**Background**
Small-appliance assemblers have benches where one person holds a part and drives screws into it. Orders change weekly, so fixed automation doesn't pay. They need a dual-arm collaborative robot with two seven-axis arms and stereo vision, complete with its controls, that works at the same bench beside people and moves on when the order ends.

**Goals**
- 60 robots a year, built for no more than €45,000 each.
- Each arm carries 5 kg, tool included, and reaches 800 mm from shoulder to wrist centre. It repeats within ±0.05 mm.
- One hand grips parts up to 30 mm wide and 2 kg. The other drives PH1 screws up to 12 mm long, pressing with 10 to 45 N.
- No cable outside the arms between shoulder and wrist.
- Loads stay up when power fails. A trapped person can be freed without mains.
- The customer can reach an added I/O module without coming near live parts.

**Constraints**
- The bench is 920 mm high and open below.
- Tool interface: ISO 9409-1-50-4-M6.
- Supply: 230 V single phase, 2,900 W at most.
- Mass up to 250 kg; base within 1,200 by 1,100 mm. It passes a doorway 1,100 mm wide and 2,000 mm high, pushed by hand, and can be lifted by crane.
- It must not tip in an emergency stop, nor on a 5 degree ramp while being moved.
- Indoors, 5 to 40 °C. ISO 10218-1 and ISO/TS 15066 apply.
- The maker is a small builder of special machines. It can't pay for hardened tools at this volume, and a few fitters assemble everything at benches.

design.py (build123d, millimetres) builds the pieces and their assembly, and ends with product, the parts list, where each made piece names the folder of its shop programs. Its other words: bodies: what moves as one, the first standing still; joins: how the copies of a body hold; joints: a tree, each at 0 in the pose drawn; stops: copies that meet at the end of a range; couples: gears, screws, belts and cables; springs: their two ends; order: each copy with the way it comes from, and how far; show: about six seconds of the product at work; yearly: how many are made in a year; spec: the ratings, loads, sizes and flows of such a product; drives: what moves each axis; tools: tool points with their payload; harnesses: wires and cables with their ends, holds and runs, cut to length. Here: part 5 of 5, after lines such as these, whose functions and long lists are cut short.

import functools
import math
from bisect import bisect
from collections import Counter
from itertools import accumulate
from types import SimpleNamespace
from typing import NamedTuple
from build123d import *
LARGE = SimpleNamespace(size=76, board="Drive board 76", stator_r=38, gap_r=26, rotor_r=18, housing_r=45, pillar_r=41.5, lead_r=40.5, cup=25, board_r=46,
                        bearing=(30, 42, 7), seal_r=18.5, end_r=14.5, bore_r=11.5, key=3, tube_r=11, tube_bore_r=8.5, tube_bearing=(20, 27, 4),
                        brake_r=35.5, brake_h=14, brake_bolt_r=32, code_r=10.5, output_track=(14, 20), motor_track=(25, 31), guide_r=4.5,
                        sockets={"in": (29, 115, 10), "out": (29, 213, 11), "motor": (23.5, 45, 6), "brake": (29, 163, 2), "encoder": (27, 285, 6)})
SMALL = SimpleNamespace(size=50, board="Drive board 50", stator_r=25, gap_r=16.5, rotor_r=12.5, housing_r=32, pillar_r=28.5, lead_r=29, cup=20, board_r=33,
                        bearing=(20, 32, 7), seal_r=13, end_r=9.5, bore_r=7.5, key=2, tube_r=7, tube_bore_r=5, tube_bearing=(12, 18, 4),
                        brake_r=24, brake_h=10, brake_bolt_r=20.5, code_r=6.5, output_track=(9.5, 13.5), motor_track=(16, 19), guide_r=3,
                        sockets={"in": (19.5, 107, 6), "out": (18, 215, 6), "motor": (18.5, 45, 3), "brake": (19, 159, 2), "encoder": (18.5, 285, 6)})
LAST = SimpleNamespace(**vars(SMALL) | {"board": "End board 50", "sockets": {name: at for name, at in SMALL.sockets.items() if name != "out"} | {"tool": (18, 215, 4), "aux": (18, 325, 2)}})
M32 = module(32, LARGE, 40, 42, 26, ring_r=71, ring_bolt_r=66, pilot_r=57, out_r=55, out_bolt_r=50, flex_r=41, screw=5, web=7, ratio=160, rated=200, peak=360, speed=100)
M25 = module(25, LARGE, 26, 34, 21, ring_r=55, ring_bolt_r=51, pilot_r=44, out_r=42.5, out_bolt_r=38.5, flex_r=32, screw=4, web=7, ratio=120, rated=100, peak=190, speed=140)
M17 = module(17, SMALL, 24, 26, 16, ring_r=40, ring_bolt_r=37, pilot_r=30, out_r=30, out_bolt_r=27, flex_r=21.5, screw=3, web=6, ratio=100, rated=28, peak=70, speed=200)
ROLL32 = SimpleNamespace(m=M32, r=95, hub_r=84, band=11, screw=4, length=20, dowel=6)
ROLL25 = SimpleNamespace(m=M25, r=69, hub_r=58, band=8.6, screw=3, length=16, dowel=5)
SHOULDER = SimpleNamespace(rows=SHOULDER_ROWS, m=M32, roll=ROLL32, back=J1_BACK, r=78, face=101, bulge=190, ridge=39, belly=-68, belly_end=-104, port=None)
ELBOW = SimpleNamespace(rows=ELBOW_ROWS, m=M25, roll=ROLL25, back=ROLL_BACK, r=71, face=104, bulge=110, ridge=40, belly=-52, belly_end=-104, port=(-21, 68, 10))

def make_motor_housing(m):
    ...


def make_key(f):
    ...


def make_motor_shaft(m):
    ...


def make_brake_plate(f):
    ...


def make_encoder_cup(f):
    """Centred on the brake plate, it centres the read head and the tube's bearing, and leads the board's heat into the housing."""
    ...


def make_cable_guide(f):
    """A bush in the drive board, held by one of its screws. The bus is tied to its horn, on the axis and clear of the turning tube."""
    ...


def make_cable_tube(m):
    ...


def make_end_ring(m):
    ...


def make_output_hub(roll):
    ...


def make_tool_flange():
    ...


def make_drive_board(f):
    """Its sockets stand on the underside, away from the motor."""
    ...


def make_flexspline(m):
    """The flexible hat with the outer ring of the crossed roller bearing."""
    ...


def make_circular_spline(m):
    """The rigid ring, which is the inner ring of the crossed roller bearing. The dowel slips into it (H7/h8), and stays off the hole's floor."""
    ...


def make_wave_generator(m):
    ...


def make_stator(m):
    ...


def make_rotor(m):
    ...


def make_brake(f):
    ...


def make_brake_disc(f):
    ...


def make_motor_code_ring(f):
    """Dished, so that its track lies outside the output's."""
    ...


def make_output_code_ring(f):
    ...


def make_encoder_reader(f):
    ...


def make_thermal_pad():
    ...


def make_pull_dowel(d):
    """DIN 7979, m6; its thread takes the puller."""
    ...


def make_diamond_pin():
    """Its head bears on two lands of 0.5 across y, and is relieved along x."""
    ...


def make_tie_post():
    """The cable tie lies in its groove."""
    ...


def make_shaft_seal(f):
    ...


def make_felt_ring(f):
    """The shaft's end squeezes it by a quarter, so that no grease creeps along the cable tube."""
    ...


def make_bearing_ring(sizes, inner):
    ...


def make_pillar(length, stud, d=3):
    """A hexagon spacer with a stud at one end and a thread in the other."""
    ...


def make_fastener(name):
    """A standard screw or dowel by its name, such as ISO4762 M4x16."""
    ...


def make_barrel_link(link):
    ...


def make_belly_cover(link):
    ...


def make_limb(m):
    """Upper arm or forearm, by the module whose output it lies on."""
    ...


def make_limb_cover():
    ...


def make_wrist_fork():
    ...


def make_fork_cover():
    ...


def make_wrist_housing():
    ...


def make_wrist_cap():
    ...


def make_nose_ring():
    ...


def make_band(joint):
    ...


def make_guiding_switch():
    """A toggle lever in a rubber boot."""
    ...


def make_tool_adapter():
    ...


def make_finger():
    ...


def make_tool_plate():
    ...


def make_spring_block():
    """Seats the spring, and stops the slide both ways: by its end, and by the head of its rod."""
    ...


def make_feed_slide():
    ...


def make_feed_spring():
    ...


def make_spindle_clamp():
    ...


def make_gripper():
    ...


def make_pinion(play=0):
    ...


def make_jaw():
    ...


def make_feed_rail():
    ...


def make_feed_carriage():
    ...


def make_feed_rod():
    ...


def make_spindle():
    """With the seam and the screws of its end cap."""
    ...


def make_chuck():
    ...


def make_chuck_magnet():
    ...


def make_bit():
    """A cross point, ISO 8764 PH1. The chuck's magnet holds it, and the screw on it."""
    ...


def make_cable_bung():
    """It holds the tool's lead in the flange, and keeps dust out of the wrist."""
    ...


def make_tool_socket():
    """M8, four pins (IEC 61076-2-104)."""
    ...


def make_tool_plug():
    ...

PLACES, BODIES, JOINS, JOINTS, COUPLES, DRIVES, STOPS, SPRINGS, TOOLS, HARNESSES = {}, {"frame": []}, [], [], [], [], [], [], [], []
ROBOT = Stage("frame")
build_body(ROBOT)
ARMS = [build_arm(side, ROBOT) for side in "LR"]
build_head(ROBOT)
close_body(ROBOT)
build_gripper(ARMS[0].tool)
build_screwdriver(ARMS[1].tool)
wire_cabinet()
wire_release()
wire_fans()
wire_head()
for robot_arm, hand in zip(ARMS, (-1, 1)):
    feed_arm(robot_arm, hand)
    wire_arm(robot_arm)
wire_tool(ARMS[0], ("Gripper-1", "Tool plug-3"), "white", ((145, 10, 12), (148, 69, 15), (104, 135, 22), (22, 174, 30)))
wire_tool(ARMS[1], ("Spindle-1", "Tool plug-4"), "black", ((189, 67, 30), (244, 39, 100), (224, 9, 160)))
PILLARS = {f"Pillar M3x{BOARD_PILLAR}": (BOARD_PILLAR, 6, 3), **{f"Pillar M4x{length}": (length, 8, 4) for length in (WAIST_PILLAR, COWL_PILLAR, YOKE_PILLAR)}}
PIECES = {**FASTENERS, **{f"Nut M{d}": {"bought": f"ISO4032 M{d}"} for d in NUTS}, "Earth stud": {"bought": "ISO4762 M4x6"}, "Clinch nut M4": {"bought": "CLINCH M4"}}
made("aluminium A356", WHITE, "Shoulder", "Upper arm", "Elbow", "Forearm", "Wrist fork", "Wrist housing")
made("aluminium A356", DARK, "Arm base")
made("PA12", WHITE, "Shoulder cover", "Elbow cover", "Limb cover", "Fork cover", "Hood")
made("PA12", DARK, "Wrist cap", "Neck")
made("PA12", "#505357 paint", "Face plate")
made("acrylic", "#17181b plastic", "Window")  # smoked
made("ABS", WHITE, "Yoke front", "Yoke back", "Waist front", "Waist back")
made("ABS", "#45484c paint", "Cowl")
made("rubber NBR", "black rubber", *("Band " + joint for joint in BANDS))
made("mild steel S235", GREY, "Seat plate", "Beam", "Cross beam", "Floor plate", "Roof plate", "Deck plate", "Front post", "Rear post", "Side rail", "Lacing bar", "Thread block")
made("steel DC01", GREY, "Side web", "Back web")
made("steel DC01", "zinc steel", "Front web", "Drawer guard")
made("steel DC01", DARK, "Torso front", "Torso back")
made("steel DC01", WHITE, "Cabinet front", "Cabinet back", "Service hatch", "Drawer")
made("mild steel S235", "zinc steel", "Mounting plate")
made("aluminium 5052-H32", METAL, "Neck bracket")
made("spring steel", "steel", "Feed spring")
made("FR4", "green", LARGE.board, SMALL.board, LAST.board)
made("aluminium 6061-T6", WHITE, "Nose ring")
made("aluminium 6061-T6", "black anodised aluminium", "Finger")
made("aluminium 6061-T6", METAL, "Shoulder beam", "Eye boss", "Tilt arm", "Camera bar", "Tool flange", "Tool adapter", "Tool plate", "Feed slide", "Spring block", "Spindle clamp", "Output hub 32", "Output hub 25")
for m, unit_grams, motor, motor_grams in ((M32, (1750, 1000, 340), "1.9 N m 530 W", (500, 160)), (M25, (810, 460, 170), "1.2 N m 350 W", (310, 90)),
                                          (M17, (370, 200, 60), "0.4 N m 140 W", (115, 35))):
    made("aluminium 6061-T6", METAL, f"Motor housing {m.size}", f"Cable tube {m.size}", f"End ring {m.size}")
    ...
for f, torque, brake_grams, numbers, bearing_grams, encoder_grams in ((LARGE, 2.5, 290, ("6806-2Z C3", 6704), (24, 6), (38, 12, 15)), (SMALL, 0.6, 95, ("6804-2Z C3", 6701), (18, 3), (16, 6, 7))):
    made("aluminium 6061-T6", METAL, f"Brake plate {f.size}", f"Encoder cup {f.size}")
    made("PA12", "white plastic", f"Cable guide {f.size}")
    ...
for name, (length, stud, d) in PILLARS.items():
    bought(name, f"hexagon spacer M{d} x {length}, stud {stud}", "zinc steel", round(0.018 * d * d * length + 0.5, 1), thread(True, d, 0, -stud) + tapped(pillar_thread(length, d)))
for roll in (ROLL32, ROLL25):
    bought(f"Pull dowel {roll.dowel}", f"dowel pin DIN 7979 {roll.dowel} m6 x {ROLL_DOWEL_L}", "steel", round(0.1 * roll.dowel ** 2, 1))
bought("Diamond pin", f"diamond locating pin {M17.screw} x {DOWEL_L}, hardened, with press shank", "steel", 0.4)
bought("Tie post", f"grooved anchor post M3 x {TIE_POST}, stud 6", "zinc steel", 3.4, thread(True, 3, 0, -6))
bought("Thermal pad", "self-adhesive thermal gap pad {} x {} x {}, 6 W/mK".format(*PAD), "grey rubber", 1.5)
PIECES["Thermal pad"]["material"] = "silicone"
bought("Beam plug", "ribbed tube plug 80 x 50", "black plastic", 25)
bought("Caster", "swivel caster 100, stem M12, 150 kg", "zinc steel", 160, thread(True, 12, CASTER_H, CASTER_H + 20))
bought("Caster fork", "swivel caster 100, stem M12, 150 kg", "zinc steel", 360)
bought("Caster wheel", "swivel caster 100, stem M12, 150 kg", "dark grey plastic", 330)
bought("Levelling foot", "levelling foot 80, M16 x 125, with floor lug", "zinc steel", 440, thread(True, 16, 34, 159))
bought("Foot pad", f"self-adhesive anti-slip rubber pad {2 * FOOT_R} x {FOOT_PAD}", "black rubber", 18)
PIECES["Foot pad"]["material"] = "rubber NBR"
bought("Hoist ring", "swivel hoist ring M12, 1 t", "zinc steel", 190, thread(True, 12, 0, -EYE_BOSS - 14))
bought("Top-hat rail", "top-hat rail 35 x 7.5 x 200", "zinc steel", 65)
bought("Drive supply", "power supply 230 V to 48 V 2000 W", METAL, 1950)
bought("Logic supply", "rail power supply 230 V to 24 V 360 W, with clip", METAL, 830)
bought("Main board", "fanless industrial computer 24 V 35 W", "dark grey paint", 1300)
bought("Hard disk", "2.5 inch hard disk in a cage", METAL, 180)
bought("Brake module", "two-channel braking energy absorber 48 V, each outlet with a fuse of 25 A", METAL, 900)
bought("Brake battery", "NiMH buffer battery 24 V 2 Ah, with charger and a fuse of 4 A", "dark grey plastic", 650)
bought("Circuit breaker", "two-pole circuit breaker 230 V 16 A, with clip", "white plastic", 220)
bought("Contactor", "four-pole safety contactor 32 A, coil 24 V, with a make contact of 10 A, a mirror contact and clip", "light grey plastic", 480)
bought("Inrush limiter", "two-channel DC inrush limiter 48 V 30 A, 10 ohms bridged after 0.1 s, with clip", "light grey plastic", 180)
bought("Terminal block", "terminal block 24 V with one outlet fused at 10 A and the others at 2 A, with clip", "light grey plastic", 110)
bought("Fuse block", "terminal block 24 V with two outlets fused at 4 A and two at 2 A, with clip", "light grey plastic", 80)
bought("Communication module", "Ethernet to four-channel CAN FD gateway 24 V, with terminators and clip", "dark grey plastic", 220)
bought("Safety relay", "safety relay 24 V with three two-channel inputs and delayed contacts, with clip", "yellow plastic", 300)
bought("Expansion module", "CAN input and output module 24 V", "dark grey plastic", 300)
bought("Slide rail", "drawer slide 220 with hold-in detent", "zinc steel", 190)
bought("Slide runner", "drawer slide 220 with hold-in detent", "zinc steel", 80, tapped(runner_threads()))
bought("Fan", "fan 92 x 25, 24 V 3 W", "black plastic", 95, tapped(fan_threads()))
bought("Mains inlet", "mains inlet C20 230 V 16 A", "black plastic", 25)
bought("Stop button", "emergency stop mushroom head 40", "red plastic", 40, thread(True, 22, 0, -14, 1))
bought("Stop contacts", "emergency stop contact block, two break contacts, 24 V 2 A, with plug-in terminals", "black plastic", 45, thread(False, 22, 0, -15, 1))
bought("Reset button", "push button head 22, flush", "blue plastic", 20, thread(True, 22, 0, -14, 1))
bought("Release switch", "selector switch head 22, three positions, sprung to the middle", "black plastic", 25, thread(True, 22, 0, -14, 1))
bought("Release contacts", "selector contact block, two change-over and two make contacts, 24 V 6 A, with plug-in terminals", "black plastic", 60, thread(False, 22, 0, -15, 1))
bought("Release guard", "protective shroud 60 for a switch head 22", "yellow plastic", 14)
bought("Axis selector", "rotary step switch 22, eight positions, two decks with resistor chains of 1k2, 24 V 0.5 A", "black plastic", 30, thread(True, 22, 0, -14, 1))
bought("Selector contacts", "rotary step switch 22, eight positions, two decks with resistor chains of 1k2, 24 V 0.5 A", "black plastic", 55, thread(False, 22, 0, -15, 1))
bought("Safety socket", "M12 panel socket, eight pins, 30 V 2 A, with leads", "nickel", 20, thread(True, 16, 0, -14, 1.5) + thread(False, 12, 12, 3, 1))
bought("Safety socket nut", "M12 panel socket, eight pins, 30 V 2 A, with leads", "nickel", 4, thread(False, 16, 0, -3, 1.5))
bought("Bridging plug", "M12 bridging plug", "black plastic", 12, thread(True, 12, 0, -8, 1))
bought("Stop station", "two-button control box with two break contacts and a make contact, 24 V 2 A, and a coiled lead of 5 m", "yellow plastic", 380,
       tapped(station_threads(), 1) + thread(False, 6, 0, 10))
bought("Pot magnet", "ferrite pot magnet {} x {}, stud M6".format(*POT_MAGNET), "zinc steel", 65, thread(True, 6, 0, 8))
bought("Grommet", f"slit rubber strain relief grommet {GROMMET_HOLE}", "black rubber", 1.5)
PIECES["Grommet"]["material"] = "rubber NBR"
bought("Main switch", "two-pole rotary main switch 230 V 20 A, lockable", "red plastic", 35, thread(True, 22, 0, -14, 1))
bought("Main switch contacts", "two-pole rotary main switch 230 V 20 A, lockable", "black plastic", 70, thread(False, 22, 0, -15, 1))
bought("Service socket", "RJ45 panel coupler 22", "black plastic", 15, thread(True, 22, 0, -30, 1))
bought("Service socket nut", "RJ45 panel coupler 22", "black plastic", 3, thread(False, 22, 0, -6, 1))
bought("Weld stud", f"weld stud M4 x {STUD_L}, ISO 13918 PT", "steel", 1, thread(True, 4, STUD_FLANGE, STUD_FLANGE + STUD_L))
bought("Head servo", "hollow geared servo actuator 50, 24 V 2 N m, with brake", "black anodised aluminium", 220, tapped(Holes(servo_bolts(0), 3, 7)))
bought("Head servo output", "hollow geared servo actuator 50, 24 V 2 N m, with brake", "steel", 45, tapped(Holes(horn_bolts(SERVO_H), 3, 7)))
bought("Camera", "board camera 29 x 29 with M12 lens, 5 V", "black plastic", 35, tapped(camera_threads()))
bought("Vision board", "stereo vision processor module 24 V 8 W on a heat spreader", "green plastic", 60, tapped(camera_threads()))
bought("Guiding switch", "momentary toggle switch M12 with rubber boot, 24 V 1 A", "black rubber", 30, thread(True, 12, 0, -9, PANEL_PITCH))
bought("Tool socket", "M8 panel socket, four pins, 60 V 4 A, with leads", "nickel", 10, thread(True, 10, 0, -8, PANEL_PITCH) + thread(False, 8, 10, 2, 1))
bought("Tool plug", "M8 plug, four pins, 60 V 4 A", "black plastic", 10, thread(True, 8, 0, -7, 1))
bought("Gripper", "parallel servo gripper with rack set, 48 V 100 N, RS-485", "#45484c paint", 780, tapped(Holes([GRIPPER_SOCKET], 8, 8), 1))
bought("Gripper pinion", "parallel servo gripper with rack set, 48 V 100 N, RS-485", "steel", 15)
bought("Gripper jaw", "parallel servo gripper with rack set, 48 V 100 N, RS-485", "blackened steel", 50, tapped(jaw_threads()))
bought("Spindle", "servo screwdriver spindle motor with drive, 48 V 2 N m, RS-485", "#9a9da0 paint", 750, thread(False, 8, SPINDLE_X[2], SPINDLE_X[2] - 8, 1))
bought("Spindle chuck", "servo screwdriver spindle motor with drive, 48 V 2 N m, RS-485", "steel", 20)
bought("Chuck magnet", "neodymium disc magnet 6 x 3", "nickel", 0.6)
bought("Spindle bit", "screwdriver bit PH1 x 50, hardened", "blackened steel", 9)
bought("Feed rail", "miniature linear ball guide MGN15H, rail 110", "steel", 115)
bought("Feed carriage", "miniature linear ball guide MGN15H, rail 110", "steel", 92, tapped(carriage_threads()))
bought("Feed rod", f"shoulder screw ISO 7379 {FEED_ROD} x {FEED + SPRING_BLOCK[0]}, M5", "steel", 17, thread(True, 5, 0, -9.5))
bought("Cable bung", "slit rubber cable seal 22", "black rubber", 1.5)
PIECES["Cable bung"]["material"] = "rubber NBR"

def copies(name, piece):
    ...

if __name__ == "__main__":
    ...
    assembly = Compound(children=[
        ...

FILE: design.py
        *copies("Shoulder cover", make_belly_cover(SHOULDER)),  # Shoulder cover
        *copies("Elbow", make_barrel_link(ELBOW)),  # Elbow
        *copies("Elbow cover", make_belly_cover(ELBOW)),  # Elbow cover
        *copies("Upper arm", make_limb(M32)),  # Upper arm
        *copies("Forearm", make_limb(M25)),  # Forearm
        *copies("Limb cover", make_limb_cover()),  # Limb cover
        *copies("Wrist fork", make_wrist_fork()),  # Wrist fork
        *copies("Fork cover", make_fork_cover()),  # Fork cover
        *copies("Wrist housing", make_wrist_housing()),  # Wrist housing
        *copies("Wrist cap", make_wrist_cap()),  # Wrist cap
        *copies("Nose ring", make_nose_ring()),  # Nose ring
        *copies("Guiding switch", make_guiding_switch()),  # Guiding switch
        *copies("Tool flange", make_tool_flange()),  # Tool flange
        *copies("Cable bung", make_cable_bung()),  # Cable bung
        *copies("Band J1", make_band("J1")),  # Band J1
        *copies("Band J2", make_band("J2")),  # Band J2
        *copies("Band J3 J5", make_band("J3 J5")),  # Band J3 J5
        *copies("Band J4", make_band("J4")),  # Band J4
        *copies("Band J6", make_band("J6")),  # Band J6
        *copies("Band J7", make_band("J7")),  # Band J7
        *copies("Output hub 32", make_output_hub(ROLL32)),  # Output hub 32
        *copies("Output hub 25", make_output_hub(ROLL25)),  # Output hub 25
        *copies("Pull dowel 6", make_pull_dowel(ROLL32.dowel)),  # Pull dowel 6
        *copies("Pull dowel 5", make_pull_dowel(ROLL25.dowel)),  # Pull dowel 5
        *copies("Diamond pin", make_diamond_pin()),  # Diamond pin
        *copies("Motor housing 32", make_motor_housing(M32)),  # Motor housing 32
        *copies("Motor housing 25", make_motor_housing(M25)),  # Motor housing 25
        *copies("Motor housing 17", make_motor_housing(M17)),  # Motor housing 17
        *copies("Motor shaft 32", make_motor_shaft(M32)),  # Motor shaft 32
        *copies("Motor shaft 25", make_motor_shaft(M25)),  # Motor shaft 25
        *copies("Motor shaft 17", make_motor_shaft(M17)),  # Motor shaft 17
        *copies("Cable tube 32", make_cable_tube(M32)),  # Cable tube 32
        *copies("Cable tube 25", make_cable_tube(M25)),  # Cable tube 25
        *copies("Cable tube 17", make_cable_tube(M17)),  # Cable tube 17
        *copies("End ring 32", make_end_ring(M32)),  # End ring 32
        *copies("End ring 25", make_end_ring(M25)),  # End ring 25
        *copies("End ring 17", make_end_ring(M17)),  # End ring 17
        *copies("Flexspline 32", make_flexspline(M32)),  # Flexspline 32
        *copies("Flexspline 25", make_flexspline(M25)),  # Flexspline 25
        *copies("Flexspline 17", make_flexspline(M17)),  # Flexspline 17
        *copies("Circular spline 32", make_circular_spline(M32)),  # Circular spline 32
        *copies("Circular spline 25", make_circular_spline(M25)),  # Circular spline 25
        *copies("Circular spline 17", make_circular_spline(M17)),  # Circular spline 17
        *copies("Wave generator 32", make_wave_generator(M32)),  # Wave generator 32
        *copies("Wave generator 25", make_wave_generator(M25)),  # Wave generator 25
        *copies("Wave generator 17", make_wave_generator(M17)),  # Wave generator 17
        *copies("Stator 32", make_stator(M32)),  # Stator 32
        *copies("Stator 25", make_stator(M25)),  # Stator 25
        *copies("Stator 17", make_stator(M17)),  # Stator 17
        *copies("Rotor 32", make_rotor(M32)),  # Rotor 32
        *copies("Rotor 25", make_rotor(M25)),  # Rotor 25
        *copies("Rotor 17", make_rotor(M17)),  # Rotor 17
        *copies("Brake plate 76", make_brake_plate(LARGE)),  # Brake plate 76
        *copies("Brake plate 50", make_brake_plate(SMALL)),  # Brake plate 50
        *copies("Encoder cup 76", make_encoder_cup(LARGE)),  # Encoder cup 76
        *copies("Encoder cup 50", make_encoder_cup(SMALL)),  # Encoder cup 50
        *copies("Cable guide 76", make_cable_guide(LARGE)),  # Cable guide 76
        *copies("Cable guide 50", make_cable_guide(SMALL)),  # Cable guide 50
        *copies("Thermal pad", make_thermal_pad()),  # Thermal pad
        *copies("Drive board 76", make_drive_board(LARGE)),  # Drive board 76
        *copies("Drive board 50", make_drive_board(SMALL)),  # Drive board 50
        *copies("End board 50", make_drive_board(LAST)),  # End board 50
        *copies("Brake 76", make_brake(LARGE)),  # Brake 76
        *copies("Brake 50", make_brake(SMALL)),  # Brake 50
        *copies("Brake disc 76", make_brake_disc(LARGE)),  # Brake disc 76
        *copies("Brake disc 50", make_brake_disc(SMALL)),  # Brake disc 50
        *copies("Motor code ring 76", make_motor_code_ring(LARGE)),  # Motor code ring 76
        *copies("Motor code ring 50", make_motor_code_ring(SMALL)),  # Motor code ring 50
        *copies("Output code ring 76", make_output_code_ring(LARGE)),  # Output code ring 76
        *copies("Output code ring 50", make_output_code_ring(SMALL)),  # Output code ring 50
        *copies("Encoder reader 76", make_encoder_reader(LARGE)),  # Encoder reader 76
        *copies("Encoder reader 50", make_encoder_reader(SMALL)),  # Encoder reader 50
        *copies("Shaft seal 76", make_shaft_seal(LARGE)),  # Shaft seal 76
        *copies("Shaft seal 50", make_shaft_seal(SMALL)),  # Shaft seal 50
        *copies("Felt ring 76", make_felt_ring(LARGE)),  # Felt ring 76
        *copies("Felt ring 50", make_felt_ring(SMALL)),  # Felt ring 50
        *copies("Key 76", make_key(LARGE)),  # Key 76
        *copies("Key 50", make_key(SMALL)),  # Key 50
        *copies("Shaft bearing 76 outer", make_bearing_ring(LARGE.bearing, False)),  # Shaft bearing 76 outer
        *copies("Shaft bearing 76 inner", make_bearing_ring(LARGE.bearing, True)),  # Shaft bearing 76 inner
        *copies("Shaft bearing 50 outer", make_bearing_ring(SMALL.bearing, False)),  # Shaft bearing 50 outer
        *copies("Shaft bearing 50 inner", make_bearing_ring(SMALL.bearing, True)),  # Shaft bearing 50 inner
        *copies("Tube bearing 76 outer", make_bearing_ring(LARGE.tube_bearing, False)),  # Tube bearing 76 outer
        *copies("Tube bearing 76 inner", make_bearing_ring(LARGE.tube_bearing, True)),  # Tube bearing 76 inner
        *copies("Tube bearing 50 outer", make_bearing_ring(SMALL.tube_bearing, False)),  # Tube bearing 50 outer
        *copies("Tube bearing 50 inner", make_bearing_ring(SMALL.tube_bearing, True)),  # Tube bearing 50 inner
        *copies("Tool adapter", make_tool_adapter()),  # Tool adapter
        *copies("Tool socket", make_tool_socket()),  # Tool socket
        *copies("Tool plug", make_tool_plug()),  # Tool plug
        *copies("Gripper", make_gripper()),  # Gripper
        *copies("Finger", make_finger()),  # Finger
        *copies("Tool plate", make_tool_plate()),  # Tool plate
        *copies("Feed rail", make_feed_rail()),  # Feed rail
        *copies("Feed carriage", make_feed_carriage()),  # Feed carriage
        *copies("Feed slide", make_feed_slide()),  # Feed slide
        *copies("Spring block", make_spring_block()),  # Spring block
        *copies("Feed spring", make_feed_spring()),  # Feed spring
        *copies("Feed rod", make_feed_rod()),  # Feed rod
        *copies("Spindle clamp", make_spindle_clamp()),  # Spindle clamp
        *copies("Spindle", make_spindle()),  # Spindle
        *copies("Spindle chuck", make_chuck()),  # Spindle chuck
        *copies("Chuck magnet", make_chuck_magnet()),  # Chuck magnet
        *copies("Gripper jaw", make_jaw()),  # Gripper jaw
        *copies("Gripper pinion", make_pinion()),  # Gripper pinion
        *copies("Spindle bit", make_bit()),  # Spindle bit
        *copies("Tie post", make_tie_post()),  # Tie post
        *copies("Pillar M3x6", make_pillar(*PILLARS["Pillar M3x6"])),  # Pillar M3x6
        *copies("Pillar M4x10", make_pillar(*PILLARS["Pillar M4x10"])),  # Pillar M4x10
        *copies("Pillar M4x35", make_pillar(*PILLARS["Pillar M4x35"])),  # Pillar M4x35
        *copies("Pillar M4x120", make_pillar(*PILLARS["Pillar M4x120"])),  # Pillar M4x120
        *copies("Button screw M3x8 black", make_fastener("ISO7380 M3x8")),  # Button screw M3x8 black
        *copies("Button screw M4x10 black", make_fastener("ISO7380 M4x10")),  # Button screw M4x10 black
        *copies("Button screw M4x6 black", make_fastener("ISO7380 M4x6")),  # Button screw M4x6 black
        *copies("Button screw M4x8 black", make_fastener("ISO7380 M4x8")),  # Button screw M4x8 black
        *copies("Button screw M5x10", make_fastener("ISO7380 M5x10")),  # Button screw M5x10
        *copies("Cap screw M10x20", make_fastener("ISO4762 M10x20")),  # Cap screw M10x20
        *copies("Cap screw M10x30", make_fastener("ISO4762 M10x30")),  # Cap screw M10x30
        *copies("Cap screw M2.5x6", make_fastener("ISO4762 M2.5x6")),  # Cap screw M2.5x6
        *copies("Cap screw M3x10", make_fastener("ISO4762 M3x10")),  # Cap screw M3x10
        *copies("Cap screw M3x12", make_fastener("ISO4762 M3x12")),  # Cap screw M3x12
        *copies("Cap screw M3x16", make_fastener("ISO4762 M3x16")),  # Cap screw M3x16
        *copies("Cap screw M3x20", make_fastener("ISO4762 M3x20")),  # Cap screw M3x20
        *copies("Cap screw M3x30", make_fastener("ISO4762 M3x30")),  # Cap screw M3x30
        *copies("Cap screw M3x35", make_fastener("ISO4762 M3x35")),  # Cap screw M3x35
        *copies("Cap screw M3x5", make_fastener("ISO4762 M3x5")),  # Cap screw M3x5
        *copies("Cap screw M3x8", make_fastener("ISO4762 M3x8")),  # Cap screw M3x8
        *copies("Cap screw M4x16", make_fastener("ISO4762 M4x16")),  # Cap screw M4x16
        *copies("Cap screw M4x25", make_fastener("ISO4762 M4x25")),  # Cap screw M4x25
        *copies("Cap screw M4x30", make_fastener("ISO4762 M4x30")),  # Cap screw M4x30
        *copies("Cap screw M4x35", make_fastener("ISO4762 M4x35")),  # Cap screw M4x35
        *copies("Cap screw M5x12", make_fastener("ISO4762 M5x12")),  # Cap screw M5x12
        *copies("Cap screw M5x16", make_fastener("ISO4762 M5x16")),  # Cap screw M5x16
        *copies("Cap screw M5x40", make_fastener("ISO4762 M5x40")),  # Cap screw M5x40
        *copies("Cap screw M6x20", make_fastener("ISO4762 M6x20")),  # Cap screw M6x20
        *copies("Cap screw M8x25", make_fastener("ISO4762 M8x25")),  # Cap screw M8x25
        *copies("Countersunk screw M3x16", make_fastener("ISO10642 M3x16")),  # Countersunk screw M3x16
        *copies("Countersunk screw M4x20", make_fastener("ISO10642 M4x20")),  # Countersunk screw M4x20
        *copies("Dowel 3x8", make_fastener("ISO2338 3x8")),  # Dowel 3x8
        *copies("Dowel 4x8", make_fastener("ISO2338 4x8")),  # Dowel 4x8
        *copies("Dowel 4x10", make_fastener("ISO2338 4x10")),  # Dowel 4x10
        *copies("Dowel 5x8", make_fastener("ISO2338 5x8")),  # Dowel 5x8
        *copies("Dowel 6x12", make_fastener("ISO2338 6x12")),  # Dowel 6x12
        *copies("Tapping screw 2.9x13", make_fastener("TAPPING 2.9x13")),  # Tapping screw 2.9x13
        *copies("Tapping screw 2.9x13 black", make_fastener("TAPPING 2.9x13")),  # Tapping screw 2.9x13 black
    ])

product = {
    "name": "Dual-arm collaborative robot",
    "yearly": 60,
    "pieces": {name: PIECES[name] for name in PLACES},
    "bodies": BODIES,
    "joins": JOINS,
    "joints": JOINTS,
    "stops": STOPS,
    "springs": SPRINGS,
    "couples": COUPLES,
    "drives": DRIVES,
    "tools": TOOLS,
    "harnesses": HARNESSES,
    "order": ROBOT.steps,
    "show": [
        {"move": {"L J1": -25, "L J2": 25, "L J3": 30, "L J4": 20, "L J5": 50, "L J6": 35, "L J7": 60, "grip": 35,
                  "R J1": 20, "R J2": -20, "R J3": -10, "R J4": -10, "R J5": -15, "R J6": 15, "R J7": -10, "pan": 30, "tilt": 10}, "seconds": 1.5},
        {"move": {"grip": -105}, "seconds": 0.5},
        {"move": {"L J1": -5, "L J2": -3, "L J3": 0, "L J4": 0, "L J5": 0, "L J6": 3, "L J7": -125,
                  "R J1": 5, "R J2": -2.5, "R J3": 0, "R J4": 5.5, "R J5": 0, "R J6": -3, "R J7": 5, "pan": -18, "tilt": 30}, "seconds": 1.6},
        {"move": {"R J1": 0, "R J2": 0, "R J4": 0, "R J6": 0, "R J7": 0}, "seconds": 0.4},
        {"move": {"R J1": -1.3, "R J2": 0.7, "R J4": -1.6, "R J6": 0.8, "R J7": -1.2, "feed": 15}, "seconds": 0.3},
        {"move": {"feed": 10, "bit": 3600}, "seconds": 1.2},
        {"move": {"L J1": 0, "L J2": 0, "L J6": 0, "L J7": 0, "R J1": 0, "R J2": 0, "R J4": 0, "R J6": 0, "R J7": 0, "feed": 0, "grip": 0, "pan": 0, "tilt": 0}, "seconds": 1.2},
    ],
    "spec": {"grams": 195000, "volts": 230, "watts": 2900},  # the mass is an estimate: two arms of 34 kg, and the rest
}
